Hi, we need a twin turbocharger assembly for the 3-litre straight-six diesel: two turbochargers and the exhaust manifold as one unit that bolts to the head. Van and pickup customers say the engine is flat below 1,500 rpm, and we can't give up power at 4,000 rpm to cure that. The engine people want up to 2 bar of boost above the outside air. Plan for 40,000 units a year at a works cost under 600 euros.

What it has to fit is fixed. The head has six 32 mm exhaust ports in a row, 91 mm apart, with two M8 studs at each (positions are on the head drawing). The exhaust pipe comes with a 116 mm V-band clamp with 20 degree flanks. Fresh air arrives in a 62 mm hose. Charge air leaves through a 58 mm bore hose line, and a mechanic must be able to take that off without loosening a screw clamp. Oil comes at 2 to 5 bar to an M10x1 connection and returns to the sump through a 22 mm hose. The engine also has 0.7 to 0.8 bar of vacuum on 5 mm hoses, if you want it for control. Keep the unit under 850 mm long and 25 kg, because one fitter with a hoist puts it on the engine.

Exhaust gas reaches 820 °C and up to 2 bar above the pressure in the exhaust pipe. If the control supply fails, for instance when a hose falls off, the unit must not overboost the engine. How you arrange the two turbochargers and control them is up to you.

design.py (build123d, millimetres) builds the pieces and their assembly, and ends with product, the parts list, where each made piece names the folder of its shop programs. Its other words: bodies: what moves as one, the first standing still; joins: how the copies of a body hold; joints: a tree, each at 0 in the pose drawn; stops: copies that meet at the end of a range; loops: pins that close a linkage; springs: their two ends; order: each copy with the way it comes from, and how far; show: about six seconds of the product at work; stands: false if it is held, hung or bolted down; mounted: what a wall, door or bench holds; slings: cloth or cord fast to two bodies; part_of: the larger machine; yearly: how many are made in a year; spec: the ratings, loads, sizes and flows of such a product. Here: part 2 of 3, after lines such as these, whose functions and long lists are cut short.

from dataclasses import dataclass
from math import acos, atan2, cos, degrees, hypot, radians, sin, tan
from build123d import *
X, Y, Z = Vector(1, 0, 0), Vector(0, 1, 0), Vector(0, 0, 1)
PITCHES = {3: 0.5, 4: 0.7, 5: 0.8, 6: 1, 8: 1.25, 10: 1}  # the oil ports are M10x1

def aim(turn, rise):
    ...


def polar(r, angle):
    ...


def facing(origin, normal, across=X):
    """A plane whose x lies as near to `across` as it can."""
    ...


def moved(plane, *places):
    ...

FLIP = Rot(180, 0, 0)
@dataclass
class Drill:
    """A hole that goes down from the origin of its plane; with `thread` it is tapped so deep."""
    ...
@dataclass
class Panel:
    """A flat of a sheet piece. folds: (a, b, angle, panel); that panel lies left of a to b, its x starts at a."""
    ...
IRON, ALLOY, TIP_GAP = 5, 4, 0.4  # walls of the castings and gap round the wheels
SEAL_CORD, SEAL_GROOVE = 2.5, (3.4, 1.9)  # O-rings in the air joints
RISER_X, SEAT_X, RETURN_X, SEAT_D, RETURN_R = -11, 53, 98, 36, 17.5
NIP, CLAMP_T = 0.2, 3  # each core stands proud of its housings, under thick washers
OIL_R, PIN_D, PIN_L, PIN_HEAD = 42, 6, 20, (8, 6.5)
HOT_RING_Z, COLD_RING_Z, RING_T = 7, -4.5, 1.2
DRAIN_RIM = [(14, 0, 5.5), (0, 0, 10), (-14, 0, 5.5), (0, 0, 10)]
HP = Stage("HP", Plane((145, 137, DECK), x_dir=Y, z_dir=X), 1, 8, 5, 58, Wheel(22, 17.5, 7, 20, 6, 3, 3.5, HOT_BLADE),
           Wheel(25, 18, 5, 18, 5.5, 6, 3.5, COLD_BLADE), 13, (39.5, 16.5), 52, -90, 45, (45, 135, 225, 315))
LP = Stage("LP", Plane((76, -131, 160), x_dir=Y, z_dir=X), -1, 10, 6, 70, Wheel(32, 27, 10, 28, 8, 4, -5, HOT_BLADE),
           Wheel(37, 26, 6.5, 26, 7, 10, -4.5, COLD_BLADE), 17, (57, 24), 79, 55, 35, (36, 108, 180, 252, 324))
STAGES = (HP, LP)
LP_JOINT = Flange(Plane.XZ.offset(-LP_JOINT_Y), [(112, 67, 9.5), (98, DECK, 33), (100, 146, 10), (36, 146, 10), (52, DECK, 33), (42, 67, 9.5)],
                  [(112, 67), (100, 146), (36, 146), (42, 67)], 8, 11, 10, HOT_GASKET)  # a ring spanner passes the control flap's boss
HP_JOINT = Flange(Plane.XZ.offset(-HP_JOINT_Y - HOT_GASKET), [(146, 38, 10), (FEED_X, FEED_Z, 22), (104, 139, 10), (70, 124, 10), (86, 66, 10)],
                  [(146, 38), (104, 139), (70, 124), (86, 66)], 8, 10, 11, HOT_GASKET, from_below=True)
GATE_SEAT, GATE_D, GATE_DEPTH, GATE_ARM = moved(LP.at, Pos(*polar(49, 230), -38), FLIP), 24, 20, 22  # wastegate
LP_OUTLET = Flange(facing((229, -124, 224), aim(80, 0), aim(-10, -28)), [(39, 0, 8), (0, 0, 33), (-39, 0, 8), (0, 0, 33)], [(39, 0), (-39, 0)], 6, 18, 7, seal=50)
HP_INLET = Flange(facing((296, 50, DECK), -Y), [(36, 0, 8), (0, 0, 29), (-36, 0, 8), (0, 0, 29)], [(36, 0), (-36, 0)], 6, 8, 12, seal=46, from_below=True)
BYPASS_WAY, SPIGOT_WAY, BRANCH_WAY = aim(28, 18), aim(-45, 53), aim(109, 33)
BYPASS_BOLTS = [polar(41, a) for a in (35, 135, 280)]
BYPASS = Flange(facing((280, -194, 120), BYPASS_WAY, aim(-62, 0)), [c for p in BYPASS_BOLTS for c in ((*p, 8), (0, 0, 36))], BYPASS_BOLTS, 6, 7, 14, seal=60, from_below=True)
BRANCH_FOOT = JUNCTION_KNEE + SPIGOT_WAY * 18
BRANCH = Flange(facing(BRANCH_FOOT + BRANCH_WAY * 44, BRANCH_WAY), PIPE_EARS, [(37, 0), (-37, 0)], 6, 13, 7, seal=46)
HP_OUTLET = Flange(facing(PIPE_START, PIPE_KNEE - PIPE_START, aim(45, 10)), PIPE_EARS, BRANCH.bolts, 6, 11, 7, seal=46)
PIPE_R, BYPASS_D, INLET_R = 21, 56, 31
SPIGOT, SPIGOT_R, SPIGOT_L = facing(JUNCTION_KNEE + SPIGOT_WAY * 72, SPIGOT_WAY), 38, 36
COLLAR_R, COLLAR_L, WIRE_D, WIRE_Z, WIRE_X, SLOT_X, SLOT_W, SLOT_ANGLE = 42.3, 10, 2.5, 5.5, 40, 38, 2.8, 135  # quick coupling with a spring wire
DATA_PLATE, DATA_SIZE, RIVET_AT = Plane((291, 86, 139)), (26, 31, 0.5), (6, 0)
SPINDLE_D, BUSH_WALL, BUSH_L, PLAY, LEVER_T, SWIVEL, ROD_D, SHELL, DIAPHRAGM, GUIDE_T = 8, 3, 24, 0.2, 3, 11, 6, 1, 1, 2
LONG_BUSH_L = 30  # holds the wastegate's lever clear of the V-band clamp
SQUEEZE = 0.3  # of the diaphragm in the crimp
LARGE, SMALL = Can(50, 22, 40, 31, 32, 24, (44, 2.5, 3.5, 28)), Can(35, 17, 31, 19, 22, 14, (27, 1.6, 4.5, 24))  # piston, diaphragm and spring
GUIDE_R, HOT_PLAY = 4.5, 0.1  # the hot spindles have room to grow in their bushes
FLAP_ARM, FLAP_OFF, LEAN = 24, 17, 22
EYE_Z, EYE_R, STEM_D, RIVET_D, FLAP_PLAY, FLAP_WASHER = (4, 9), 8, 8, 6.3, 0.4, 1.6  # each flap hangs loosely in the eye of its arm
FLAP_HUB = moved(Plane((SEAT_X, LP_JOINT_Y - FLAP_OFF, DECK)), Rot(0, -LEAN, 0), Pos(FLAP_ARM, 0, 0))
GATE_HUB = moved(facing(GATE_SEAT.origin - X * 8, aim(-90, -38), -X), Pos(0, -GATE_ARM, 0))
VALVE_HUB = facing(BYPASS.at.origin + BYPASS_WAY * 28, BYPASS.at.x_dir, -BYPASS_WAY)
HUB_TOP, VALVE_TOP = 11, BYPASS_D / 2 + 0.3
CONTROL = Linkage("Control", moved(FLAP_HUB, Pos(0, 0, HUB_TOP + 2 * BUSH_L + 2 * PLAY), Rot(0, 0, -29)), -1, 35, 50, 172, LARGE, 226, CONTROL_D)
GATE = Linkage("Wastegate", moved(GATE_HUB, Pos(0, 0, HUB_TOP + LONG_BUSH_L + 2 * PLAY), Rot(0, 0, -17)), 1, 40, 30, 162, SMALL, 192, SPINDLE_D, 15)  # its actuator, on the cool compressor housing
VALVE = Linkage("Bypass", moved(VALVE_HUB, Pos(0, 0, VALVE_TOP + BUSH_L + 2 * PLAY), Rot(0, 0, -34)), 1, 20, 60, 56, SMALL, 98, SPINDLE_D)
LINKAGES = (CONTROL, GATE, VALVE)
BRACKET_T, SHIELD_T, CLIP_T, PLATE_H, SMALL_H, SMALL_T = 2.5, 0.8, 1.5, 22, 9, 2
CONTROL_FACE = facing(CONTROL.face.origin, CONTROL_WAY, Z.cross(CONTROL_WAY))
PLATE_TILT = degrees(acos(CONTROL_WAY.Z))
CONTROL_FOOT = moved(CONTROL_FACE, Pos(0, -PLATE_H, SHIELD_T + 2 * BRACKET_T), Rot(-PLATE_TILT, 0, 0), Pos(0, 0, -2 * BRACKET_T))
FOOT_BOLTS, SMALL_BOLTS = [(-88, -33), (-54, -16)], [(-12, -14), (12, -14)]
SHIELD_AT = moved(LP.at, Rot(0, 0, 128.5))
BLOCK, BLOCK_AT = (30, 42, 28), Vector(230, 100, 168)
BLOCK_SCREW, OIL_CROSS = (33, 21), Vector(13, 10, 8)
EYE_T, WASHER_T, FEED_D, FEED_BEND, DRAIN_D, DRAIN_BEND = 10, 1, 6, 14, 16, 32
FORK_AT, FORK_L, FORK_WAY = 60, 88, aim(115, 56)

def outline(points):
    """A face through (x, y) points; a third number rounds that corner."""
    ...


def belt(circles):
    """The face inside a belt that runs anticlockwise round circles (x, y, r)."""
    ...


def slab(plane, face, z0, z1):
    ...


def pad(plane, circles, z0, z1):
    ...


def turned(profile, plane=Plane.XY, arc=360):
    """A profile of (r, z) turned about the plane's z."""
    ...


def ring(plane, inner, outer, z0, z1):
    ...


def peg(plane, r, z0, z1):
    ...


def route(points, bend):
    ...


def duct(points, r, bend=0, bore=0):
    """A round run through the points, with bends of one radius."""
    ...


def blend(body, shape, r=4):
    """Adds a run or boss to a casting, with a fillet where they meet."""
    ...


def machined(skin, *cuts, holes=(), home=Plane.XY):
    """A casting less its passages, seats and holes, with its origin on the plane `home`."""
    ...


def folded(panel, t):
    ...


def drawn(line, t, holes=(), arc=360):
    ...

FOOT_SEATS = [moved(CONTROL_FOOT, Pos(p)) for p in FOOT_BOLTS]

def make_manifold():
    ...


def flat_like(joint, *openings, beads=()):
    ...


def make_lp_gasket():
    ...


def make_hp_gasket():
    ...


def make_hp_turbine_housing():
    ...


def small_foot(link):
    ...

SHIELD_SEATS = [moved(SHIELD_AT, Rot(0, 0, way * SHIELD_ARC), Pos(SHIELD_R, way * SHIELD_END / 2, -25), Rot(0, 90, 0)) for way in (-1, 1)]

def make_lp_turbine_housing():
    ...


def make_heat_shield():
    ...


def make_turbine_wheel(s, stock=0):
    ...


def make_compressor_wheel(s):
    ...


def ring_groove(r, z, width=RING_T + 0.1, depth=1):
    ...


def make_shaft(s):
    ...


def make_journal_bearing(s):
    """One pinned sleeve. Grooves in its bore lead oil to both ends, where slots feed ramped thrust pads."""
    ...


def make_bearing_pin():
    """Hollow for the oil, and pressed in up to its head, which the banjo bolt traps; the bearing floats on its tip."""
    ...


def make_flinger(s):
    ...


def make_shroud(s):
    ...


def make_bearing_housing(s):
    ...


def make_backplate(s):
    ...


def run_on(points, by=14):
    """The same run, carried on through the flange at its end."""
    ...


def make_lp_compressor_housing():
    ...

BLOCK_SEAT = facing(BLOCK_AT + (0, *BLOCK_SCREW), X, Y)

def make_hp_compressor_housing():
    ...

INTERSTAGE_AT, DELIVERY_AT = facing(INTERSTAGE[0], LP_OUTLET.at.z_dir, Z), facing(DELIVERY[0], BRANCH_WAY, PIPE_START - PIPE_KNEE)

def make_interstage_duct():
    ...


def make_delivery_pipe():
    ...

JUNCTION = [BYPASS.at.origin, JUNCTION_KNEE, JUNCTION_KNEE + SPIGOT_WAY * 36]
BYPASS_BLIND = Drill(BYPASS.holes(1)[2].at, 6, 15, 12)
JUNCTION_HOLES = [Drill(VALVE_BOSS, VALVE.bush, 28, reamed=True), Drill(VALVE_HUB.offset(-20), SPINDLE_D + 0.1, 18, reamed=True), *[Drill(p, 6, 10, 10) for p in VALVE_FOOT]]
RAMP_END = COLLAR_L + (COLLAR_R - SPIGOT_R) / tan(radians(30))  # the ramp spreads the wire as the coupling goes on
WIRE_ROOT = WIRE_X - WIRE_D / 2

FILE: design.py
def junction_skin():
    foot = small_foot(VALVE)
    hub = foot.to_local_coords(VALVE_HUB.origin)
    with BuildPart() as body:
        add(duct(JUNCTION, 32, 35))
        add(turned([(0, -36), (32, -36), (SPIGOT_R + 2, -10), (COLLAR_R, 0), (COLLAR_R, COLLAR_L), (SPIGOT_R, RAMP_END), (SPIGOT_R, SPIGOT_L, 2), (0, SPIGOT_L)], SPIGOT))
        blend(body, duct([BRANCH_FOOT, BRANCH.at.origin], PIPE_R + 5))
        blend(body, BYPASS.plate(1), 2.5)
        add(BRANCH.plate(-1))
        add(peg(moved(BYPASS.at, Pos(BYPASS_BOLTS[2])), 7, 1, 36))
        add(peg(VALVE_HUB, 11, -43, VALVE_TOP + BUSH_L + 2 * PLAY - 2))
        add(pad(foot, [(*SMALL_BOLTS[1], 7.5), (*SMALL_BOLTS[0], 7.5), (hub.X, hub.Y, 9)], -10, 0))
    return body.part


def junction_core():
    with BuildPart() as core:
        add(duct(run_on(JUNCTION[::-1]), 27, 35))
        add(turned([(0, -36), (27, -36), (WIRE_ROOT - ALLOY, -4), (WIRE_ROOT - ALLOY, COLLAR_L), (SPIGOT_R - ALLOY, RAMP_END), (SPIGOT_R - ALLOY, SPIGOT_L + 14), (0, SPIGOT_L + 14)], SPIGOT))
        add(duct(run_on([BRANCH_FOOT, BRANCH.at.origin]), PIPE_R))
    return core.part


def make_junction_housing():
    return machined(junction_skin(), junction_core(), peg(BYPASS.at, BYPASS_D / 2, -1, 42), BRANCH.groove(),
                    ring(SPIGOT.offset(WIRE_Z), WIRE_ROOT, COLLAR_R + 1, -SLOT_W / 2, SLOT_W / 2),
                    holes=[*BYPASS.holes(1)[:2], BYPASS_BLIND, *BRANCH.holes(-1), *JUNCTION_HOLES], home=BYPASS.at)


HOSE_R, SLEEVE_R, SLEEVE_T, SLEEVE_L, LIP_R = 43, 43.5, 1, 36, 40.8
COUPLING = moved(SPIGOT, Rot(0, 0, SLOT_ANGLE))
SLEEVE_LINE = [(SLEEVE_R, 0), (SLEEVE_R, SLEEVE_L, 2.5), (LIP_R, SLEEVE_L)]  # its lip grips behind the hose's collar
HOSE_BORE = [(SPIGOT_R + 1.5, 18), (SPIGOT_R - 0.3, 21), (SPIGOT_R - 0.3, 41, 15), (29, 62)]
HOSE_PROFILE = [*HOSE_BORE, (34, 62), (HOSE_R, 43, 15), (HOSE_R, SLEEVE_L), (LIP_R, SLEEVE_L), (LIP_R, SLEEVE_L - SLEEVE_T), (HOSE_R, SLEEVE_L - SLEEVE_T, 2), (HOSE_R, 18)]


def make_charge_hose():
    return turned(HOSE_PROFILE)


def make_hose_sleeve():
    with BuildPart() as sleeve:
        add(drawn(SLEEVE_LINE, SLEEVE_T))
        with BuildSketch(Plane.XY.offset(WIRE_Z)):
            with PolarLocations(SLOT_X, 2):
                Rectangle(10, 2 * SLEEVE_R, align=(Align.MIN, Align.CENTER))
        extrude(amount=SLOT_W / 2, both=True, mode=Mode.SUBTRACT)
    return sleeve.part


DATA = Panel(outline([(x * DATA_SIZE[0] / 2, y * DATA_SIZE[1] / 2, 2) for x, y in ((-1, -1), (1, -1), (1, 1), (-1, 1))]), [(*RIVET_AT, 3.4)])
CLIP = Panel(outline([(-9, -9, 4), (16, -9), (16, 9), (-9, 9, 4)]), [(0, 0, 6.6)],
             [((16, 9), (16, -9), 90, Panel(outline([(0, 0), (18, 0), (18, 22, 2), (12.5, 22, 1), (12.5, 12, 3), (5.5, 12, 3), (5.5, 22, 1), (0, 22, 2)])))])


def make_data_plate():
    return folded(DATA, DATA_SIZE[2])


def make_hose_clip():
    return folded(CLIP, CLIP_T)


# ---------------------------------------------------------------- flaps, levers and actuators
def arm_blank(link, arm, off):
    with BuildPart() as blank:
        add(peg(Plane.XY, link.hub_r, -7, HUB_TOP))
        add(pad(Plane.XY, [(0, 0, link.hub_r - 2), (link.side * (arm - EYE_R + 1.5), off - sum(EYE_Z) / 2, 2.3)], -4.5, 4.5))
        add(peg(flap_seat(link, arm, off), EYE_R, *EYE_Z))
    return blank.part


def flap_seat(link, arm, off):
    """The sealing face, seen from the hub; z runs up the flap's stem."""
    return Plane((link.side * arm, off, 0), x_dir=X, z_dir=-Y)


def arm_holes(sizes):
    return [Drill(Plane.XY.offset(HUB_TOP), sizes[0].spindle, HUB_TOP + 8), Drill(flap_seat(*sizes).offset(EYE_Z[1]), STEM_D + 0.5, EYE_Z[1] - EYE_Z[0] + 1)]


CONTROL_ARM, WASTEGATE_ARM = (CONTROL, FLAP_ARM, FLAP_OFF), (GATE, GATE_ARM, 8)
CONTROL_HUB, WASTEGATE_HUB = moved(FLAP_HUB, Rot(0, 0, CONTROL.swing)), moved(GATE_HUB, Rot(0, 0, 90 - GATE.swing))  # both stand open
CONTROL_R, GATE_R, STEM_TOP = SEAT_D / 2 + 3, GATE_D / 2 + 2.5, EYE_Z[1] + FLAP_PLAY


def make_arm(sizes):
    return machined(arm_blank(*sizes), holes=arm_holes(sizes))


def flap_profile(r, stock=0):
    """Plate and stem, up to the washer's seat."""
    return [(0, -stock), (r, -stock), (r, 2.5), (5.5, EYE_Z[0]), (STEM_D / 2, EYE_Z[0]), (STEM_D / 2, STEM_TOP), (RIVET_D / 2, STEM_TOP)]


def make_flap(r):
    top = STEM_TOP + FLAP_WASHER
    return turned([*flap_profile(r), (RIVET_D / 2, top), (4.5, top), (3.5, top + 1.5), (0, top + 1.5)])


def spindle_length(link, hub):
    return (link.at.origin - hub.origin).length + LEVER_T + 7


def make_spindle(link, hub):
    return Part() + peg(Plane.XY, (link.spindle - HOT_PLAY) / 2, 0, spindle_length(link, hub))


VALVE_T, VALVE_END, VALVE_SEAL = 1.5, VALVE_TOP + BUSH_L + 2 * PLAY + LEVER_T, 48
VALVE_SHUT, VALVE_BEVEL, VALVE_R = 15, 15.4, BYPASS_D / 2 - 0.06  # the oval plate lands aslant on the bore, which is its seat and stop
VALVE_SPINDLE = [(0, -35), (SPINDLE_D / 2, -35), *ring_groove(SPINDLE_D / 2, VALVE_SEAL, 2, 1.15), (SPINDLE_D / 2, VALVE_END), (0, VALVE_END)]
VALVE_OPEN = moved(VALVE_HUB, Rot(0, 0, -VALVE.swing - VALVE_SHUT))
VALVE_PLATE = moved(VALVE_OPEN, Plane.YZ.location)


def make_bypass_spindle():
    with BuildPart() as spindle:
        add(turned(VALVE_SPINDLE))
        with Locations((3.5, 0, 0)):
            Box(7, 10, BYPASS_D, mode=Mode.SUBTRACT)  # flat for the plate
    return spindle.part


def make_bypass_plate():
    return machined(peg(Plane.XY, BYPASS_D, 0, VALVE_T) & peg(moved(Plane.XY, Rot(0, VALVE_BEVEL, 0)), VALVE_R, -20, 20))


def make_bush(link, length):
    return ring(Plane.XY, link.spindle / 2 + 0.05, link.bush / 2 + 0.02, 0, length)


def lever_panel(link):
    rim = [(0, 0, 11), (link.arm, 0, 14), (56, 14, 7)] if link is CONTROL else [(0, 0, 9.5), (link.arm, 0, 8.5)]
    return Panel(belt(rim), [(0, 0, link.spindle + 0.1), (link.arm, 0, 6.2)])


def make_lever(link):
    return folded(lever_panel(link), LEVER_T)


CLIP_Z = -LEVER_T - 0.95


def make_swivel():
    with BuildPart() as swivel:
        with BuildSketch():
            Rectangle(SWIVEL, SWIVEL)
            Circle(7, mode=Mode.INTERSECT)
        extrude(amount=SWIVEL)
        add(turned([(0, -6), (3, -6), *ring_groove(3, CLIP_Z + 0.375, 0.75, 0.5), (3, 0), (0, 0)]))
        with Locations(Plane.YZ * Pos(0, SWIVEL / 2)):
            Hole(3.2)
    return swivel.part


def rod_ends(link):
    return link.can.crown - 6, link.can.crown - 6 + link.rod


def make_rod(link):
    return Part() + peg(Plane.XY, ROD_D / 2, *rod_ends(link))


def front_shell_line(c):
    return [(GUIDE_R, -SHELL), (c.piston_r + 3, -SHELL, 3), (c.wall_r, -c.front, 3), (c.rim - SHELL, -c.front, 0.8), (c.rim - SHELL, c.seam - SHELL, 0.4), (c.rim - 4.5, c.seam - SHELL)]


def rear_shell_line(c):
    return [(c.rim - SHELL - 0.25, c.seam), (c.wall_r, c.seam, 3.5), (c.wall_r - 1.5, c.floor, 5), (2.55, c.floor)]


def piston_line(c):
    return [(c.piston_r - 1, c.floor + c.travel), (c.piston_r - 1, c.crown, 3.5), (3.2, c.crown)]


def diaphragm_line(c):
    """It rolls between piston and shell, so that its area stays the same over the stroke."""
    inner, outer, rim = c.piston_r - 1, c.wall_r - 0.4, c.seam - SQUEEZE / 2
    roll = (outer - inner) / 2 - 0.1
    return [(ROD_D / 2, c.crown), (inner, c.crown, 3.5), (inner, rim - roll - 4, roll), (outer, rim - roll - 4, roll), (outer, rim, 3.5), (c.rim - 2, rim)]


def make_front_shell(c):
    return drawn(front_shell_line(c), SHELL, [(*p, 5) for p in c.studs])


def make_rear_shell(c):
    return drawn(rear_shell_line(c), SHELL)


def make_piston(c):
    return drawn(piston_line(c), SHELL)


def make_diaphragm(c):
    return drawn(diaphragm_line(c), DIAPHRAGM)


def make_spring(c):
    return ring(Plane.XY, c.spring[0] / 2 - c.spring[1], c.spring[0] / 2, 0, c.fitted)


GUIDE = [(3.3, 0), (3.3, -SHELL - GUIDE_T), (7, -SHELL - GUIDE_T), (7, -SHELL), (GUIDE_R + 0.04, -SHELL), (GUIDE_R + 0.04, 0)]


def make_rod_guide():
    return turned(GUIDE)


WING = Panel(outline([(0, 0), (27, 0), (10, 44, 3), (0, 44, 3)]))
CONTROL_PLATE = Panel(outline([(0, 0), (106, 0), (106, 54, 26), (60, 54, 40), (0, 32)]), [(74, PLATE_H, 10), *[(74 + x, PLATE_H, 5.5) for x, _ in LARGE.studs]], [((0, 5), (0, 32), 90, WING)])
CONTROL_BRACKET = Panel(outline([(-74, 0), (-74, -4, 1.5), (-92, -4, 5), (-103, -44, 9), (-56, -42, 8), (-24, -58, 10), (8, -42, 20), (50, -27), (50, -4), (32, -4, 1.5), (32, 0)]),
                        [*[(*p, 9) for p in FOOT_BOLTS], (-23, -43, 9), (-22, -20, 5, 24)],
                        [((-74, 0), (32, 0), PLATE_TILT, CONTROL_PLATE), ((50, -4), (50, -27), 90, Panel(outline([(0, 0), (23, 0), (17, 24, 3), (0, 24, 3)])))])
SMALL_BRACKET = Panel(outline([(-22, 0), (-22, -22, 6), (22, -22, 6), (22, 0)]), [(*p, 6.6) for p in SMALL_BOLTS],
                      [((-22, 0), (22, 0), 90, Panel(outline([(0, 0), (44, 0), (44, 19, 7), (0, 19, 7)]), [(22, SMALL_H, 9), *[(22 + x, SMALL_H, 5.5) for x, _ in SMALL.studs]]))])
CAN_SHIELD_LINE, CAN_SHIELD_ARC = [(5, 0), (41, 0, 6), (53, -18, 8), (56, -46)], (125, 150)


def make_control_bracket():
    return folded(CONTROL_BRACKET, BRACKET_T)


def make_small_bracket():
    return folded(SMALL_BRACKET, SMALL_T)


def make_actuator_shield():
    with BuildPart() as shield:
        add(Rot(0, 0, CAN_SHIELD_ARC[0]) * drawn(CAN_SHIELD_LINE, SHIELD_T, arc=CAN_SHIELD_ARC[1]))
        add(ring(Plane.XY, 5, 31, 0, SHIELD_T))
        with Locations(*LARGE.studs):
            Hole(2.75)
    return shield.part


# ---------------------------------------------------------------- oil
BLOCK_TOP = Plane((OIL_CROSS.X, OIL_CROSS.Y, BLOCK[2]))

BLOCK_SIDE = facing((BLOCK[0], OIL_CROSS.Y + 12, OIL_CROSS.Z), X, Y)
BLOCK_REAR = facing((OIL_CROSS.X, BLOCK[1], OIL_CROSS.Z), Y)  # supply from the engine, M10x1

BLOCK_HOLES = [*[Drill(p, 10, 12.5, 10.5) for p in (BLOCK_TOP, BLOCK_SIDE, BLOCK_REAR)],
               *[Drill(p, 5, 2.5 + (p.origin - OIL_CROSS).dot(p.z_dir)) for p in (BLOCK_TOP, BLOCK_SIDE, BLOCK_REAR)], Drill(facing((BLOCK[0], *BLOCK_SCREW), X, Y), 6.6, BLOCK[0])]


def make_oil_block():
    return machined(Solid.make_box(*BLOCK), holes=BLOCK_HOLES)


HP_OIL, LP_OIL = (moved(s.at, s.oil_in.location) for s in STAGES)
BANJOS = [facing(BLOCK_AT + BLOCK_TOP.origin, Z, aim(-38, 0)), facing(LP_OIL.origin, LP_OIL.z_dir, aim(78, 0))]
EYES = [p.offset(WASHER_T + EYE_T / 2) for p in BANJOS]
FEED_Z_RUN = EYES[0].origin.Z
OIL_FEED = [EYES[0].from_local_coords((11, 0)), EYES[0].from_local_coords((60, 0)), Vector(212, 62, FEED_Z_RUN), Vector(190, 10, FEED_Z_RUN), Vector(122, -18, FEED_Z_RUN),
            EYES[1].from_local_coords((34, 0)), EYES[1].from_local_coords((11, 0))]
FERRULE = facing(OIL_FEED[2], OIL_FEED[1] - OIL_FEED[2], Z).offset(10)
UNION, HOSE_BANJO = facing(BLOCK_AT + BLOCK_SIDE.origin, X, Y), facing(HP_OIL.origin, HP_OIL.z_dir, Y)  # the hose's banjo
HOSE_EYE, TAIL_WAY = HOSE_BANJO.offset(WASHER_T + EYE_T / 2), Vector(0, 0.6, 0.8)
TAIL = [Vector(7, 0, 0), Vector(24, 0, 0), Vector(24, 0, 0) + TAIL_WAY * 14]
TAIL_END, TAIL_THREAD, NUT_D, NUT_PITCH, NUT_FLATS = facing(TAIL[2] + TAIL_WAY * 13, TAIL_WAY), 9, 14, 1.5, 17  # M14x1.5 with a 60 degree seat, DIN 7631
HOSE_END, STEM_L = moved(HOSE_EYE, TAIL_END.location), 7  # its swivel nut lets the hose lie without twist
OIL_HOSE = [UNION.offset(WASHER_T + 8).origin, UNION.offset(48).origin, Vector(310, 188, 66), Vector(262, 186, 20), *[HOSE_END.offset(STEM_L + by).origin for by in (29, 1)]]
HP_DRAIN, LP_DRAIN = (moved(s.at, s.drain.face(1).location) for s in STAGES)
FORK_FOOT = LP_DRAIN.offset(FORK_AT).origin
HOSE_KNEE = FORK_FOOT + FORK_WAY * 72
DRAIN = [HP_DRAIN.origin, HP_DRAIN.offset(62).origin, Vector(84, -44, 172), HOSE_KNEE + Y * 78, HOSE_KNEE + Y * 22]
DRAIN_HOSE = [HOSE_KNEE + Y * 42, HOSE_KNEE, FORK_FOOT + FORK_WAY * 24]
FORK_BRANCH, FORK_HOME = facing(FORK_FOOT, FORK_WAY), facing(LP_DRAIN.origin, -Y, FORK_WAY)
DRAIN_GASKET, DRAIN_FLANGE = flat_like(HP.drain, (0, 0, 13)), flat_like(HP.drain, (0, 0, DRAIN_D + 0.1))


def make_feed_tube():
    return duct([p - OIL_FEED[0] for p in OIL_FEED], FEED_D / 2, FEED_BEND, FEED_D / 2 - 1)


def make_drain_tube():
    return duct([p - DRAIN[0] for p in DRAIN], DRAIN_D / 2, DRAIN_BEND, DRAIN_D / 2 - 1.5)


def make_drain_flange():
    return folded(DRAIN_FLANGE, HP.drain.upper)


def make_drain_gasket():
    return folded(DRAIN_GASKET, HP.drain.gap)


def fork_skin():
    with BuildPart() as body:
        add(turned([(0, 0), (8.5, 0), (8.5, 24), (11, 40), (11, FORK_L), (0, FORK_L)], LP_DRAIN))
        add(pad(LP_DRAIN, DRAIN_RIM, 0, LP.drain.upper))
        add(peg(FORK_BRANCH, DRAIN_D / 2, 0, 42))
    return body.part


def fork_bores():
    return [turned([(0, -1), (6.5, -1), (6.5, 24), (9, 40), (9, FORK_L + 1), (0, FORK_L + 1)], LP_DRAIN), peg(FORK_BRANCH, 6, 0, 43)]


def make_drain_fork():
    return machined(fork_skin(), *fork_bores(), holes=[Drill(moved(LP_DRAIN, Pos(p), FLIP), 5.5, LP.drain.upper) for p in LP.drain.bolts], home=FORK_HOME)


# ---------------------------------------------------------------- bought parts
HEXES = {5: (8, 3.5, 4.7), 6: (10, 4, 5.2), 8: (13, 5.3, 6.8)}  # across flats, head, nut


def hexagon(flats, z0, z1):
    with BuildPart() as head:
        with BuildSketch(Plane.XY.offset(z0)):
            RegularPolygon(flats / 2, 6, major_radius=False)
        extrude(amount=z1 - z0)
    return head.part


def make_bolt(d, length):
    return hexagon(HEXES[d][0], 0, HEXES[d][1]) + peg(Plane.XY, d / 2, -length, 0)


def make_screw(d, length, head, high):
    return turned([(0, -length), (d / 2, -length), (d / 2, 0), (head / 2, 0), (head / 2, high, 0.5), (0, high)]) - hexagon(d * 0.8, high * 0.45, high)


def make_countersunk_screw():
    return turned([(0, -14), (2, -14), (2, -2.48), (4.48, 0), (0, 0)]) - hexagon(2.5, -1.8, 0)


def make_nut(d, high=None):
    return hexagon(HEXES[d][0], 0, high or HEXES[d][2]) - peg(Plane.XY, d / 2, -1, 9)


def make_washer(bore, outside, t):
    return ring(Plane.XY, bore / 2, outside / 2, 0, t)


def make_o_ring(bore, cord):
    return Part() + Solid.make_torus((bore + cord) / 2, cord / 2)


def make_e_clip():
    return make_washer(5, 11, 0.7) - slab(Plane.XY, outline([(0, -2), (6, -3), (6, 3), (0, 2)]), 0, 1)


def make_seal_ring(r):
    return ring(Plane.XY, r - 0.9, r + 0.01, -RING_T / 2, RING_T / 2)


def make_nipple():  # for a 5 mm vacuum hose
    return turned([(1.5, 1), (2.5, 1), (2.5, 0), (4.5, 0), (4.5, -1.5), (2.3, -1.5), (2.3, -9), (2.8, -9), (2.2, -13), (1.5, -13)])


def make_banjo_bolt():
    body = hexagon(14, 0, 6) + peg(Plane.XY, 5, -21, 0)
    return machined(body, peg(Plane.XY, 2.5, -22, -3), peg(Plane.YZ.shift_origin((0, 0, -6)), 1.5, -6, 6))


def banjo_ring(stub, *ways):
    body = turned([(0, -5), (7.5, -5), (9.5, 0, 5), (7.5, 5), (0, 5)]) + stub
    return machined(body, peg(Plane.XY, 5.05, -6, 6), peg(Plane.XY, 6.3, -2.5, 2.5), peg(Plane.YZ, 2, 0, 12), *ways)


def make_banjo_eye():
    return banjo_ring(peg(Plane.YZ, 4.4, 0, 18), peg(Plane.YZ, FEED_D / 2 + 0.05, 11, 19))


def ferrule(plane):
    return turned([(2.5, 0), (8.5, 0), (8.5, 11), (7.5, 11), (7.5, 1), (4, 1), (4, 13), (2.5, 13)], plane)


HOSE_CONE, STEM_COLLAR = [(5.5, 0), (2.5, -3 / tan(radians(30)))], 2.5


def make_hose_eye():
    stub = TAIL_END * hexagon(NUT_FLATS, -TAIL_THREAD - 4, -TAIL_THREAD) + peg(TAIL_END, NUT_D / 2, -TAIL_THREAD, 0)
    return banjo_ring(duct(TAIL, 4, 10) + stub, duct([*TAIL[:2], TAIL_END.origin], 2.5, 10), turned([(0, 0), *HOSE_CONE, (0, HOSE_CONE[1][1])], TAIL_END))


def make_hose_stem():
    """The nut draws its cone into the seat of the eye's tail."""
    return turned([(2.5, STEM_L), (4, STEM_L), (4, STEM_COLLAR), (5.5, STEM_COLLAR), *HOSE_CONE]) + ferrule(Plane.XY.offset(STEM_L))


def make_swivel_nut():
    return machined(hexagon(NUT_FLATS, 2 - TAIL_THREAD, STEM_L - 2), peg(Plane.XY, NUT_D / 2, -TAIL_THREAD, STEM_COLLAR), peg(Plane.XY, 4.2, 0, STEM_L))


def make_hose_union():
    return machined(hexagon(17, 0, 7) + peg(Plane.XY, 5, -10, 0) + ferrule(Plane.XY.offset(7)), peg(Plane.XY, 2.5, -11, 8))


def make_wire_clip():
    """A bow round the sleeve; its two straight legs pass through the slots into the spigot's groove."""
    r = SLEEVE_R + WIRE_D / 2 + 0.5
    knee = degrees(acos(WIRE_X / r))
    with BuildPart() as clip:
        with BuildLine() as path:
            RadiusArc(polar(r, -knee - 25), polar(r, -knee), -r)
            Line(polar(r, -knee), polar(r, knee))
            RadiusArc(polar(r, knee), (0, r), -r)
            fillet(path.vertices().group_by(Axis.X)[-1], 5)
        with BuildSketch(Plane.YZ * Pos(r, 0)):
            Circle(WIRE_D / 2)
        sweep()
        mirror(about=Plane.YZ)
    return clip.part


def make_weld_stud():
    return turned([(0, -1.5), (5, -1.5), (5, 0), (2.5, 0), (2.5, 12), (0, 12)])


def make_heat_sleeve():
    end = OIL_FEED[4] + (OIL_FEED[3] - OIL_FEED[4]).normalized() * 13
    points = [p - OIL_FEED[0] for p in (FERRULE.origin, *OIL_FEED[2:4], end)]
    path = route(points, FEED_BEND)
    ribs = int(path.length / 4.5)
    with BuildPart() as sleeve:
        add(duct(points, 9.5, FEED_BEND, FEED_D / 2))
        add([ring(Plane(path @ (i / ribs), z_dir=path % (i / ribs)), 8, 10.6, -0.9, 0.9) for i in range(1, ribs)])
        add(turned([(FEED_D / 2, -1), (6, -1), *[p for z in (3, 7, 11) for p in ring_groove(6, z, 1.6, 0.7)], (6, 14), (FEED_D / 2, 14)], FERRULE).translate(-OIL_FEED[0]))
    return sleeve.part


def make_worm_clamp(r):
    worm = Plane((r + 4.5, 0, 0), z_dir=Y)
    threads = Part() + [Rot(0, 0, a) * Pos(r + 0.8, 0) * Box(1, 1, 5) for a in range(45, 200, 11)]
    return machined(ring(Plane.XY, r - 1, r + 0.7, -4.5, 4.5) + peg(worm, 4.4, -8, 8) + peg(worm, 3.5, 8, 14), peg(Plane.XY, r - 0.2, -6, 6), threads,
                    slab(worm, outline([(-4, -0.5), (4, -0.5), (4, 0.5), (-4, 0.5)]), 12.5, 14))


if __name__ == "__main__":
    cans = [CONTROL_FACE, GATE.face, VALVE.face]
    sized = lambda make: (make(LARGE), make(SMALL))
    front, rear, piston, diaphragm, spring = map(sized, (make_front_shell, make_rear_shell, make_piston, make_diaphragm, make_spring))
    bolt_6x12, bolt_8x20, thin_nut, big_washer = make_bolt(6, 12), make_bolt(8, 20), make_nut(6, 3), make_washer(6.4, 18, 1.6)
    cap_6x20, hose_clip = make_screw(6, 20, 10, 6), make_hose_clip()
    clamp_seats = [p.offset(NIP) for s in STAGES for p in (*s.hot_bolts, *s.cold_bolts)]
    stud_seats = [moved(p, Pos(q)) for p, k in zip(cans, LINKAGES) for q in k.can.studs]
    flaps = [moved(CONTROL_HUB, flap_seat(*CONTROL_ARM).location), moved(WASTEGATE_HUB, flap_seat(*WASTEGATE_ARM).location)]
    copper_seats = [*[p.offset(z) for p in (*BANJOS, HOSE_BANJO) for z in (0, WASHER_T + EYE_T)], UNION]
    stud_grips = [SHIELD_T + BRACKET_T, SHIELD_T + BRACKET_T + CLIP_T, *[SMALL_T] * 4]
    assembly = Compound(children=[
        Location() * make_manifold(),  # Manifold-1
        LP_JOINT.at * make_lp_gasket(),  # LP gasket-1
        HP_JOINT.at * make_hp_gasket(),  # HP gasket-1
        HP.at * make_hp_turbine_housing(),  # HP turbine housing-1
        LP.at * make_lp_turbine_housing(),  # LP turbine housing-1
        *[p * bolt_8x20 for p in (*LP_JOINT.seats(), *HP_JOINT.seats())],  # Flange bolt
        SHIELD_AT * make_heat_shield(),  # Heat shield-1
        *[p.offset(SHIELD_T) * make_screw(6, 6, 10.5, 3.3) for p in SHIELD_SEATS],  # Shield screw
        HP.at * make_bearing_housing(HP),  # HP bearing housing-1
        HP.at * make_shroud(HP),  # HP shroud-1
        HP.at * FLIP * make_turbine_wheel(HP),  # HP turbine wheel-1
        HP.at * make_shaft(HP),  # HP shaft-1
        HP.at * make_journal_bearing(HP),  # HP journal bearing-1
        HP.cold * make_flinger(HP),  # HP flinger-1
        HP.at.offset(HOT_RING_Z) * make_seal_ring(HP.seal_r),  # HP hot ring-1
        HP.cold.offset(COLD_RING_Z) * make_seal_ring(HP.flinger_r + 0.15),  # HP cold ring-1
        HP.cold * make_backplate(HP),  # HP backplate-1
        HP.cold.offset(-4) * make_o_ring(2 * HP.plate_r - 2.4, 1.5),  # HP plate seal-1
        HP.cold * make_compressor_wheel(HP),  # HP compressor wheel-1
        HP.cold.offset(HP.compressor.length + 1) * make_nut(HP.stem),  # HP shaft nut-1
        HP.cold * make_hp_compressor_housing(),  # HP compressor housing-1
        LP.at * make_bearing_housing(LP),  # LP bearing housing-1
        LP.at * make_shroud(LP),  # LP shroud-1
        LP.at * FLIP * make_turbine_wheel(LP),  # LP turbine wheel-1
        LP.at * make_shaft(LP),  # LP shaft-1
        LP.at * make_journal_bearing(LP),  # LP journal bearing-1
        LP.cold * make_flinger(LP),  # LP flinger-1
        LP.at.offset(HOT_RING_Z) * make_seal_ring(LP.seal_r),  # LP hot ring-1
        LP.cold.offset(COLD_RING_Z) * make_seal_ring(LP.flinger_r + 0.15),  # LP cold ring-1
        LP.cold * make_backplate(LP),  # LP backplate-1
        LP.cold.offset(-4) * make_o_ring(2 * LP.plate_r - 2.4, 1.5),  # LP plate seal-1
        LP.cold * make_compressor_wheel(LP),  # LP compressor wheel-1
        LP.cold.offset(LP.compressor.length + 1) * make_nut(LP.stem),  # LP shaft nut-1
        LP.cold * make_lp_compressor_housing(),  # LP compressor housing-1
        *[p.offset(s.pin_seat - OIL_R) * make_bearing_pin() for p, s in zip((HP_OIL, LP_OIL), STAGES)],  # Bearing pin
        *[s.cold.offset(-11.8) * make_o_ring(27.6, 1.5) for s in STAGES],  # Spigot seal
        *[s.cold * Pos(*p, -0.72) * make_countersunk_screw() for s in STAGES for p in s.plate_screws],  # Backplate screw
        *[p * make_washer(6.4, 17, CLAMP_T) for p in clamp_seats],  # Clamp washer
        *[p.offset(CLAMP_T) * bolt_6x12 for p in clamp_seats],  # Clamp bolt
        INTERSTAGE_AT * make_interstage_duct(),  # Interstage duct-1
        DELIVERY_AT * make_delivery_pipe(),  # Delivery pipe-1
        BYPASS.at * make_junction_housing(),  # Junction housing-1
        *[f.at.offset(-0.65) * make_o_ring(46, SEAL_CORD) for f in (HP_INLET, HP_OUTLET, BRANCH)],  # Pipe seal
        LP_OUTLET.at.offset(-0.65) * make_o_ring(50, SEAL_CORD),  # Outlet seal-1
        BYPASS.at.offset(-0.65) * make_o_ring(60, SEAL_CORD),  # Bypass seal-1
        *[p * cap_6x20 for p in (*LP_OUTLET.seats(), *HP_INLET.seats(), *HP_OUTLET.seats(), BRANCH.seats(CLIP_T)[0], BRANCH.seats()[1])],  # Duct screw
        *[p * make_bolt(6, 16) for p in BYPASS.seats()],  # Junction bolt
        SPIGOT * make_charge_hose(),  # Charge hose-1
        COUPLING * make_hose_sleeve(),  # Hose sleeve-1
        COUPLING.offset(WIRE_Z) * make_wire_clip(),  # Wire clip-1
        DATA_PLATE * make_data_plate(),  # Data plate-1
        DATA_PLATE * Pos(*RIVET_AT, DATA_SIZE[2]) * make_screw(3, 4, 5.6, 2.4),  # Plate screw-1
        *[p * hose_clip for p in (BRANCH.seats()[0], stud_seats[1] * Pos(0, 0, SHIELD_T + BRACKET_T) * Rot(0, 0, 90))],  # Hose clip
        CONTROL_HUB * make_arm(CONTROL_ARM),  # Control arm-1
        WASTEGATE_HUB * make_arm(WASTEGATE_ARM),  # Wastegate arm-1
        flaps[0] * make_flap(CONTROL_R),  # Control flap-1
        flaps[1] * make_flap(GATE_R),  # Wastegate flap-1
        *[p.offset(STEM_TOP) * make_washer(6.4, 12, FLAP_WASHER) for p in flaps],  # Flap washer
        VALVE_PLATE * make_bypass_plate(),  # Bypass plate-1
        FLAP_HUB.offset(-7) * make_spindle(CONTROL, FLAP_HUB),  # Control spindle-1
        GATE_HUB.offset(-7) * make_spindle(GATE, GATE_HUB),  # Wastegate spindle-1
        VALVE_OPEN * make_bypass_spindle(),  # Bypass spindle-1
        VALVE_HUB.offset(VALVE_SEAL) * make_o_ring(5.6, 1.5),  # Spindle seal-1
        *[CONTROL.at.offset(-PLAY - n * BUSH_L) * make_bush(CONTROL, BUSH_L) for n in (2, 1)],  # Control bush
        VALVE.at.offset(-PLAY - BUSH_L) * make_bush(VALVE, BUSH_L),  # Bush-1
        GATE.at.offset(-PLAY - LONG_BUSH_L) * make_bush(GATE, LONG_BUSH_L),  # Long bush-1
        CONTROL.lever * make_lever(CONTROL),  # Control lever-1
        GATE.lever * make_lever(GATE),  # Wastegate lever-1
        VALVE.lever * make_lever(VALVE),  # Bypass lever-1
        *[k.swivel * make_swivel() for k in LINKAGES],  # Swivel
        *[k.swivel.offset(CLIP_Z) * make_e_clip() for k in LINKAGES],  # Swivel clip
        *[k.face.offset(k.to_swivel + z) * make_nut(6) for k in LINKAGES for z in (-SWIVEL / 2 - 5.2, SWIVEL / 2)],  # Rod nut
        cans[0] * front[0],  # Large front shell-1
        *[p * front[1] for p in cans[1:]],  # Small front shell
        cans[0] * rear[0],  # Large rear shell-1
        *[p * rear[1] for p in cans[1:]],  # Small rear shell
        cans[0] * piston[0],  # Large piston-1
        *[p * piston[1] for p in cans[1:]],  # Small piston
        cans[0] * diaphragm[0],  # Large diaphragm-1
        *[p * diaphragm[1] for p in cans[1:]],  # Small diaphragm
        cans[0] * make_rod(CONTROL),  # Large rod-1
        cans[1] * make_rod(GATE),  # Long rod-1
        cans[2] * make_rod(VALVE),  # Small rod-1
        cans[0].offset(LARGE.floor) * spring[0],  # Large spring-1

        *[p.offset(SMALL.floor) * spring[1] for p in cans[1:]],  # Small spring
        *[p * make_rod_guide() for p in cans],  # Rod guide
        *[k.face.offset(z) * thin_nut for k in LINKAGES for z in (k.can.crown - SHELL - 3, -SHELL - GUIDE_T - 3)],  # Piston nut
        *[k.face.offset(k.can.crown + DIAPHRAGM) * big_washer for k in LINKAGES],  # Diaphragm washer
        *[k.face.offset(k.can.floor - SHELL) * make_nipple() for k in LINKAGES],  # Nipple
        *[p.offset(-SHELL) * make_weld_stud() for p in stud_seats],  # Stud
        *[p.offset(z) * make_nut(5) for p, z in zip(stud_seats, stud_grips)],  # Stud nut
        CONTROL_FACE * make_actuator_shield(),  # Actuator shield-1
        CONTROL_FOOT * make_control_bracket(),  # Control bracket-1
        *[p.offset(BRACKET_T) * make_bolt(8, 16) for p in FOOT_SEATS],  # Bracket bolt
        *[small_foot(k) * make_small_bracket() for k in (GATE, VALVE)],  # Small bracket
        *[small_foot(k) * Pos(*p, SMALL_T) * bolt_6x12 for k in (GATE, VALVE) for p in SMALL_BOLTS],  # Foot bolt
        Pos(BLOCK_AT) * make_oil_block(),  # Oil block-1
        BLOCK_SEAT.offset(BLOCK[0]) * make_screw(6, 40, 10, 6),  # Block screw-1
        Pos(OIL_FEED[0]) * make_feed_tube(),  # Feed tube-1
        Pos(OIL_FEED[0]) * make_heat_sleeve(),  # Heat sleeve-1
        *[p * make_banjo_eye() for p in EYES],  # Banjo eye
        *[p * make_washer(10.2, 16, WASHER_T) for p in copper_seats],  # Copper washer
        *[p.offset(2 * WASHER_T + EYE_T) * make_banjo_bolt() for p in (*BANJOS, HOSE_BANJO)],  # Banjo bolt
        UNION.offset(WASHER_T) * make_hose_union(),  # Hose union-1
        HOSE_EYE * make_hose_eye(),  # Hose eye-1
        HOSE_END * make_hose_stem(),  # Hose stem-1
        HOSE_END * make_swivel_nut(),  # Swivel nut-1
        Location() * duct(OIL_HOSE, 7.5, 22, 4),  # Oil hose-1
        *[p.offset(-HP.drain.gap) * make_drain_gasket() for p in (HP_DRAIN, LP_DRAIN)],  # Drain gasket
        HP_DRAIN * make_drain_flange(),  # Drain flange-1
        Pos(DRAIN[0]) * make_drain_tube(),  # Drain tube-1
        FORK_HOME * make_drain_fork(),  # Drain fork-1
        *[s.at * p * make_screw(5, 12, 8.5, 5) for s in STAGES for p in s.drain.seats()],  # Drain screw
        Location() * duct(DRAIN_HOSE, 12, 34, DRAIN_D / 2 - 0.2),  # Drain hose-1
        LP_DRAIN * ring(Plane.XY, 10.8, 15, FORK_L - 18, FORK_L + 24),  # Sump hose-1
        *[p * make_worm_clamp(12) for p in (facing(HOSE_KNEE + Y * 33, Y, Z), facing(FORK_FOOT + FORK_WAY * 33, FORK_WAY, -X))],  # Small clamp
        *[facing(LP_DRAIN.offset(FORK_L + z).origin, -Y, aim(turn, 25)) * make_worm_clamp(15) for z, turn in ((-9, 0), (17, 180))],  # Large clamp
    ])


def copies(name, *numbers):
    return [f"{name}-{n}" for n in numbers]


def put(names, way, travel=60):
    return {"put": [names] if isinstance(names, str) else names, "from": Vector(way).normalized(), "travel": travel}


def made(material, finish, **words):
    return {"material": material, "finish": finish, **words}


HOT_IRON = made("silicon-molybdenum ductile iron", "#4a4541 cast iron")
CAST_ALLOY, HOT_STEEL = made("aluminium A356", "#9b9890 cast aluminium"), made("stainless steel 316", "dark grey steel")
GASKET, SINTERED = made("stainless spring steel 301", "stainless steel", flexible=True), made("sintered stainless steel", "dark grey steel")
STAINLESS, PLATED = made("stainless steel 304", "stainless steel"), made("steel DC01", "zinc steel")
PIECES = {
    "Manifold": HOT_IRON, "HP turbine housing": HOT_IRON, "LP turbine housing": HOT_IRON, "LP gasket": GASKET, "HP gasket": GASKET,
    "Heat shield": made("stainless steel 304", "#b5a785 stainless steel"), "Actuator shield": STAINLESS,
    **{f"{s.name} {name}": words for s in STAGES for name, words in {
        "bearing housing": made("cast iron", "#4d3f38 cast iron"), "shroud": STAINLESS, "turbine wheel": made("nickel alloy 713C", "dark grey steel"),
        "shaft": made("alloy steel 42CrMo4", "steel"), "journal bearing": made("phosphor bronze", "bronze"), "flinger": made("alloy steel 42CrMo4", "steel"),
        "backplate": made("aluminium A380", "aluminium"), "compressor wheel": made("titanium Ti-6Al-4V", "#8f8c87 steel"), "compressor housing": CAST_ALLOY}.items()},
    "Interstage duct": CAST_ALLOY, "Delivery pipe": CAST_ALLOY, "Junction housing": CAST_ALLOY,
    "Charge hose": made("rubber FKM", "black rubber"), "Hose sleeve": STAINLESS, "Data plate": made("aluminium 5052-H32", "#2f6fae paint"), "Hose clip": PLATED,
    "Control flap": {**HOT_STEEL, "set": True}, "Wastegate flap": {**HOT_STEEL, "set": True}, "Bypass plate": STAINLESS,
    **{f"{k.name} {name}": made("stainless steel 304", "#6b6259 steel") for k in LINKAGES for name in ("spindle", "lever")},
    "Bush": SINTERED, "Swivel": made("cold-heading steel C10C", "zinc steel"), "Rod guide": made("sintered bronze", "bronze"),
    **{f"{size} {name}": words for size in ("Large", "Small") for name, words in {
        "front shell": {**PLATED, "set": True}, "rear shell": PLATED, "piston": PLATED, "diaphragm": made("rubber FKM", "black rubber"), "rod": STAINLESS,
        "spring": made("spring steel", "blackened steel")}.items()},
    "Control bracket": PLATED, "Small bracket": PLATED, "Oil block": made("aluminium 6061-T6", "aluminium"),
    "Feed tube": STAINLESS, "Drain tube": made("stainless steel 304", "#55524d steel"), "Drain flange": STAINLESS,
    "Drain fork": made("stainless steel 304", "#45423e steel"), "Drain gasket": made("rubber FKM", "black rubber"),
    "Control arm": HOT_STEEL, "Wastegate arm": HOT_STEEL, "Long rod": STAINLESS, "Long bush": SINTERED, "Bearing pin": made("steel C45", "steel"),
    "Control bush": SINTERED,
}
STANDARD = {
    "Bracket bolt": "ISO4017 M8x16", "Junction bolt": "ISO4017 M6x16", "Foot bolt": "ISO4017 M6x12",
    "Duct screw": "ISO4762 M6x20", "Block screw": "ISO4762 M6x40", "Drain screw": "ISO4762 M5x12", "Shield screw": "ISO7380 M6x6", "Backplate screw": "ISO10642 M4x14",
    "Plate screw": "ISO7045 M3x4", "Stud nut": "ISO4032 M5", "Rod nut": "ISO4032 M6", "Piston nut": "ISO4035 M6",
    "Swivel clip": "DIN6799 5", "HP shaft nut": f"ISO4032 M{HP.stem}",
}
O_RINGS = {"Pipe seal": "46x2.5", "Outlet seal": "50x2.5", "Bypass seal": "60x2.5", "Spigot seal": "27.6x1.5", "Spindle seal": "5.6x1.5",
           **{f"{s.name} plate seal": f"{2 * s.plate_r - 2.4:g}x1.5" for s in STAGES}}


def bought(name, material, finish, **words):
    return {"bought": name, **made(material, finish, **words)}


def port_thread(z0, z1):
    return [{"male": True, "d": 10, "pitch": 1, "from": [0, 0, z0], "to": [0, 0, z1]}]


SWIVEL_END = bought("crimp hose end with swivel nut M14x1.5 and 60 degree cone for 8 mm hose", "steel", "zinc steel")
UNITS = {
    "LP shaft nut": bought(f"left-hand nut ISO 4032 M{LP.stem} LH", "steel", "steel",  # this rotor turns the other way
                           threads=[{"male": False, "d": LP.stem, "pitch": PITCHES[LP.stem], "from": [0, 0, 0], "to": [0, 0, HEXES[LP.stem][2]]}]),
    **{name: bought(size, "heat-resisting steel 1.4980", "dark grey steel") for name, size in (("Flange bolt", "ISO4017 M8x20"), ("Clamp bolt", "ISO4017 M6x12"))},
    "Stud": bought("projection weld stud M5x12 with a 10 mm head", "steel", "zinc steel", threads=[{"male": True, "d": 5, "pitch": PITCHES[5], "from": [0, 0, 2], "to": [0, 0, 12]}]),
    "Flap washer": bought("ISO7089 M6", "stainless steel 316", "dark grey steel"),
    "Clamp washer": bought("thick washer DIN 7349 6.4", "stainless steel 304", "dark grey steel"), "Diaphragm washer": bought("washer ISO 7093 6", "steel", "zinc steel"),
    "Copper washer": bought("sealing washer DIN 7603 10x16", "copper", "copper"),
    **{f"{s.name} {end} ring": bought(f"split piston ring {2 * r:g} x {RING_T}", "spring steel", "steel", flexible=True) for s in STAGES for end, r in (("hot", s.seal_r), ("cold", s.flinger_r + 0.15))},
    "Wire clip": bought("retaining spring 2.5 for an 85 mm charge-air quick coupling", "stainless spring steel 301", "stainless steel", flexible=True), "Nipple": bought("projection weld hose nipple 5", "steel", "steel"),
    "Banjo eye": bought("banjo eye DIN 7642 10 for 6 mm tube", "steel", "zinc steel"),
    "Banjo bolt": bought("banjo bolt DIN 7643 M10x1", "steel", "zinc steel", threads=port_thread(-10, -21)),
    "Hose union": bought("crimp hose union M10x1 for 8 mm hose", "steel", "zinc steel", threads=port_thread(0, -10)),
    "Hose eye": bought("banjo eye DIN 7642 10 with a 90 degree tail M14x1.5", "steel", "zinc steel",
                       threads=[{"male": True, "d": NUT_D, "pitch": NUT_PITCH, "from": TAIL_END.offset(-TAIL_THREAD).origin, "to": TAIL_END.origin}]),
    "Hose stem": SWIVEL_END, "Swivel nut": {**SWIVEL_END, "threads": [{"male": False, "d": NUT_D, "pitch": NUT_PITCH, "from": [0, 0, 2 - TAIL_THREAD], "to": [0, 0, STEM_COLLAR]}]},
    "Oil hose": bought("oil hose 8 x 15", "rubber FKM", "black rubber"), "Drain hose": bought("oil hose 16 x 24", "rubber FKM", "black rubber"),
    "Sump hose": bought("oil hose 22 x 30", "rubber FKM", "black rubber"), "Heat sleeve": bought("corrugated reflective heat sleeve 20 with a crimp ferrule", "fabric", "aluminium"),
    "Small clamp": bought("worm hose clamp DIN 3017 16-27", "stainless steel 304", "stainless steel"), "Large clamp": bought("worm hose clamp DIN 3017 20-32", "stainless steel 304", "#6b6760 steel"),
}

BODIES, JOINS, JOINTS, LOOPS, STOPS, SPRINGS, SLINGS = {"frame": []}, [], [], [], [], [], []


def core_steps(s, i):
    """Enters one core's rotor and joins, and gives the steps that build it."""
    one = lambda name: f"{s.name} {name}-1"
    BODIES[f"{s.name} rotor"] = [one(name) for name in ("shaft", "turbine wheel", "flinger", "compressor wheel", "shaft nut")]
    JOINTS.append({"name": f"{s.name} rotor", "type": "hinge", "on": "frame", "moves": f"{s.name} rotor", "at": s.at.origin, "axis": X * s.hand})
    JOINS.extend([[one("turbine wheel"), one("shaft"), "weld"], [f"Bearing pin-{i + 1}", one("bearing housing"), "press"],  # friction welded
                  [one("compressor wheel"), one("shaft"), "press"], [one("hot ring"), one("bearing housing"), "press"], [one("cold ring"), one("backplate"), "press"]])
    opened = lambda name: {"put": [name], "in_place": "opened"}
    return [{"group": f"{s.name} rotor", "steps": [{"put": [one("shaft")]}, put(one("turbine wheel"), -X), opened(one("hot ring"))]},
            {"group": f"{s.name} flinger", "steps": [{"put": [one("flinger")]}, opened(one("cold ring"))]},
            {"group": f"{s.name} plate", "steps": [{"put": [one("backplate")]}, opened(one("plate seal")), opened(f"Spigot seal-{i + 1}")]},
            {"group": f"{s.name} core", "steps": [
                {"put": [one("bearing housing")]}, put(one("journal bearing"), X), put(f"Bearing pin-{i + 1}", (HP_OIL, LP_OIL)[i].z_dir), put(one("shroud"), -X),
                put(f"@{s.name} rotor", -X, 130), put(f"@{s.name} flinger", X), put(f"@{s.name} plate", X), put(copies("Backplate screw", *range(4 * i + 1, 4 * i + 5)), X),
                put(one("compressor wheel"), X), put(one("shaft nut"), X)]}]


def linkage_steps(k, i, size, n, bar, movers, bracket):
    """Enters one linkage and its actuator, and gives the steps that build the actuator."""
    one, way, lever, rod = lambda name: f"{size} {name}-{n}", k.face.z_dir, f"{k.name} lever", f"{k.name} rod"
    pair, own = lambda name: copies(name, 2 * i + 1, 2 * i + 2), lambda name: f"{name}-{i + 1}"
    BODIES[lever] = [f"{k.name} lever-1", f"{k.name} spindle-1", *movers]
    BODIES[rod] = [bar, one("piston"), *pair("Piston nut"), *pair("Rod nut"), *map(own, ("Swivel", "Swivel clip", "Diaphragm washer"))]
    JOINTS.extend([{"name": k.name, "type": "hinge", "on": "frame", "moves": lever, "at": k.at.origin, "axis": k.at.z_dir * k.side, "range": [0, k.swing]},
                   {"name": f"{k.name} swivel", "type": "hinge", "on": lever, "moves": rod, "at": k.swivel.origin, "axis": k.at.z_dir}])
    LOOPS.append({"between": [rod, "frame"], "type": "slot", "at": k.face.offset(-1.5).origin, "axis": k.at.z_dir, "along": way})
    STOPS.append({"joint": k.name, "at": 0, "between": [pair("Piston nut")[1], own("Rod guide")]})
    SPRINGS.append({"copy": one("spring"), "from": ["frame", k.face.offset(k.can.floor).origin], "to": [rod, k.face.offset(k.can.crown - SHELL).origin]})
    SLINGS.append([one("diaphragm"), "frame", rod])
    JOINS.extend([[f"{k.name} lever-1", f"{k.name} spindle-1", "weld"], [own("Nipple"), one("rear shell"), "weld"], [one("front shell"), one("rear shell"), "crimp"],
                  [own("Rod guide"), one("front shell"), "press"], [own("Swivel clip"), own("Swivel"), "snap"], *[[stud, one("front shell"), "weld"] for stud in pair("Stud")]])
    return [{"group": f"{k.name} piston", "steps": [{"put": [bar]}, put(pair("Piston nut")[1], -way), put(own("Diaphragm washer"), -way), put(one("diaphragm"), -way),
                                                    put(one("piston"), -way), put(pair("Piston nut")[0], -way)]},
            {"group": f"{k.name} cover", "steps": [{"put": [one("rear shell")]}, put(own("Nipple"), -way)]},
            {"group": f"{k.name} actuator", "steps": [
                {"put": [one("front shell")]}, put([own("Rod guide"), *pair("Stud")], -way), put(f"@{k.name} piston", -way, 260), put(one("spring"), -way, 80), put(f"@{k.name} cover", -way, 80),
                *[put(name, way, 260) for name in bracket], put(pair("Stud nut"), way, 260), put(pair("Rod nut")[0], way), put(own("Swivel"), way), put(pair("Rod nut")[1], way)]}]


def hang(k, i, bolts, way):
    return [put(f"@{k.name} actuator", k.at.z_dir, 150), put(f"Swivel clip-{i + 1}", -k.swivel.x_dir), put(bolts, way)]


def sideways(name, lift, side):
    """A fastener that has no straight way in: it comes from the side, then drops into its hole."""
    return {"put": [name], "path": [lift, Vector(side).normalized() * 170]}


def clamp(s, seats, first):
    return [sideways(f"{name}-{first + i}", p.z_dir * lift, Z if p.origin.Z > s.at.origin.Z - 1 else -Z)
            for i, p in enumerate(seats) for name, lift in (("Clamp washer", 0.3), ("Clamp bolt", 12.3))]


def stage_steps(s, first):
    return [put(f"@{s.name} core", X, 120), *clamp(s, s.hot_bolts, first), put(f"{s.name} compressor housing-1", X), *clamp(s, s.cold_bolts, first + 4)]


ORDER = [
    *core_steps(HP, 0), *core_steps(LP, 1),
    *linkage_steps(CONTROL, 0, "Large", 1, "Large rod-1", ["Control arm-1", "Control flap-1", "Flap washer-1"], ["Actuator shield-1", "Control bracket-1", "Hose clip-2"]),
    *linkage_steps(GATE, 1, "Small", 1, "Long rod-1", ["Wastegate arm-1", "Wastegate flap-1", "Flap washer-2"], ["Small bracket-1"]),
    *linkage_steps(VALVE, 2, "Small", 2, "Small rod-1", ["Bypass plate-1", "Spindle seal-1"], ["Small bracket-2"]),
    *[{"group": f"{k.name} flap", "steps": [{"put": [f"{k.name} flap-1"]}, put(f"{k.name} arm-1", -hub.y_dir), put(f"Flap washer-{i + 1}", -hub.y_dir)]}
      for i, (k, hub) in enumerate(((CONTROL, CONTROL_HUB), (GATE, WASTEGATE_HUB)))],
    {"group": "LP stage", "steps": [
        {"put": ["LP turbine housing-1"]}, put("Control bush-1", CONTROL.at.z_dir), put("Control bush-2", CONTROL.at.z_dir), put("Long bush-1", GATE.at.z_dir),
        put("@Control flap", Y), put("Control spindle-1", CONTROL.at.z_dir, 80), put("Control lever-1", CONTROL.at.z_dir),
        put("@Wastegate flap", -X), put("Wastegate spindle-1", GATE.at.z_dir), put("Wastegate lever-1", GATE.at.z_dir), *stage_steps(LP, 9),
        put("Drain gasket-2", -Y), put("Drain fork-1", -Y), sideways("Drain screw-3", -Y * 12.5, -Z), sideways("Drain screw-4", -Y * 12.5, Z)]},
    {"group": "HP stage", "steps": [{"put": ["HP turbine housing-1"]}, *stage_steps(HP, 1)]},
    {"group": "valve spindle", "steps": [{"put": ["Bypass spindle-1"]}, put("Bypass lever-1", VALVE.at.z_dir), {"put": ["Spindle seal-1"], "in_place": "opened"}]},
    {"group": "junction", "steps": [
        {"put": ["Junction housing-1"]}, put("Bush-1", VALVE.at.z_dir), put("@valve spindle", VALVE.at.z_dir, 100),
        {"put": ["Bypass plate-1"], "path": [VALVE_PLATE.z_dir * 0.2, -BYPASS_WAY * 70]}, *hang(VALVE, 2, copies("Foot bolt", 3, 4), VALVE.at.z_dir)]},
    {"group": "drain", "steps": [{"put": ["Drain tube-1"]}, put("Drain flange-1", Y)]},
    {"group": "feed", "steps": [{"put": ["Feed tube-1"]}, put("Banjo eye-2", -EYES[1].x_dir), {"put": ["Heat sleeve-1"], "along": "Feed tube-1"}, put("Banjo eye-1", -EYES[0].x_dir)]},
    {"group": "hose line", "steps": [{"put": ["Oil hose-1"]}, put("Hose union-1", -X), put(["Hose stem-1", "Swivel nut-1"], -HOSE_END.z_dir)]},
    {"group": "oil block", "steps": [{"put": ["Oil block-1"]}, put("Copper washer-7", X), put("@hose line", X),
                                     put("Hose eye-1", -HOSE_END.z_dir)]},  # the swivel nut stays slack until the eye's banjo bolt is tight
    {"group": "coupling", "steps": [{"put": ["Hose sleeve-1"]}, put("Charge hose-1", SPIGOT_WAY)]},
    {"put": ["Manifold-1"]}, put("HP gasket-1", Y), put("@HP stage", Y, 160), put(copies("Flange bolt", 5, 6, 7, 8), Y, 120),
    put("LP gasket-1", Z, 120), put("@LP stage", -Y, 120), *[sideways(f"Flange bolt-{i + 1}", -Y * 20.5, side) for i, side in enumerate((X, Z, -X, aim(-40, -10)))],
    *[sideways(name, Vector(1.5, -12, 10), Z) for name in ("Drain gasket-1", "@drain")], sideways("Drain screw-1", -Y * 12.5, -Z), sideways("Drain screw-2", -Y * 12.5, Z),
    put("Data plate-1", Z), put("Plate screw-1", Z), put("Heat shield-1", aim(-90, 52), 80),
    *[put(f"Shield screw-{i + 1}", p.z_dir) for i, p in enumerate(SHIELD_SEATS)],
    *hang(CONTROL, 0, copies("Bracket bolt", 1, 2), Z), *hang(GATE, 1, copies("Foot bolt", 1, 2), GATE.at.z_dir),
    {"put": ["Drain hose-1"], "in_place": "threaded"}, {"put": copies("Small clamp", 1, 2), "along": "Drain hose-1"},
    put("Sump hose-1", -Y), put("Large clamp-1", -Y), put("Large clamp-2", -Y),
    put("Outlet seal-1", LP_OUTLET.at.z_dir), put("Pipe seal-1", -Y), {"put": ["Interstage duct-1"], "path": [aim(-5, 45) * 20, aim(0, 80) * 200]},
    put(copies("Duct screw", 1, 2), LP_OUTLET.at.z_dir, 24), put(copies("Duct screw", 3, 4), Y, 24),
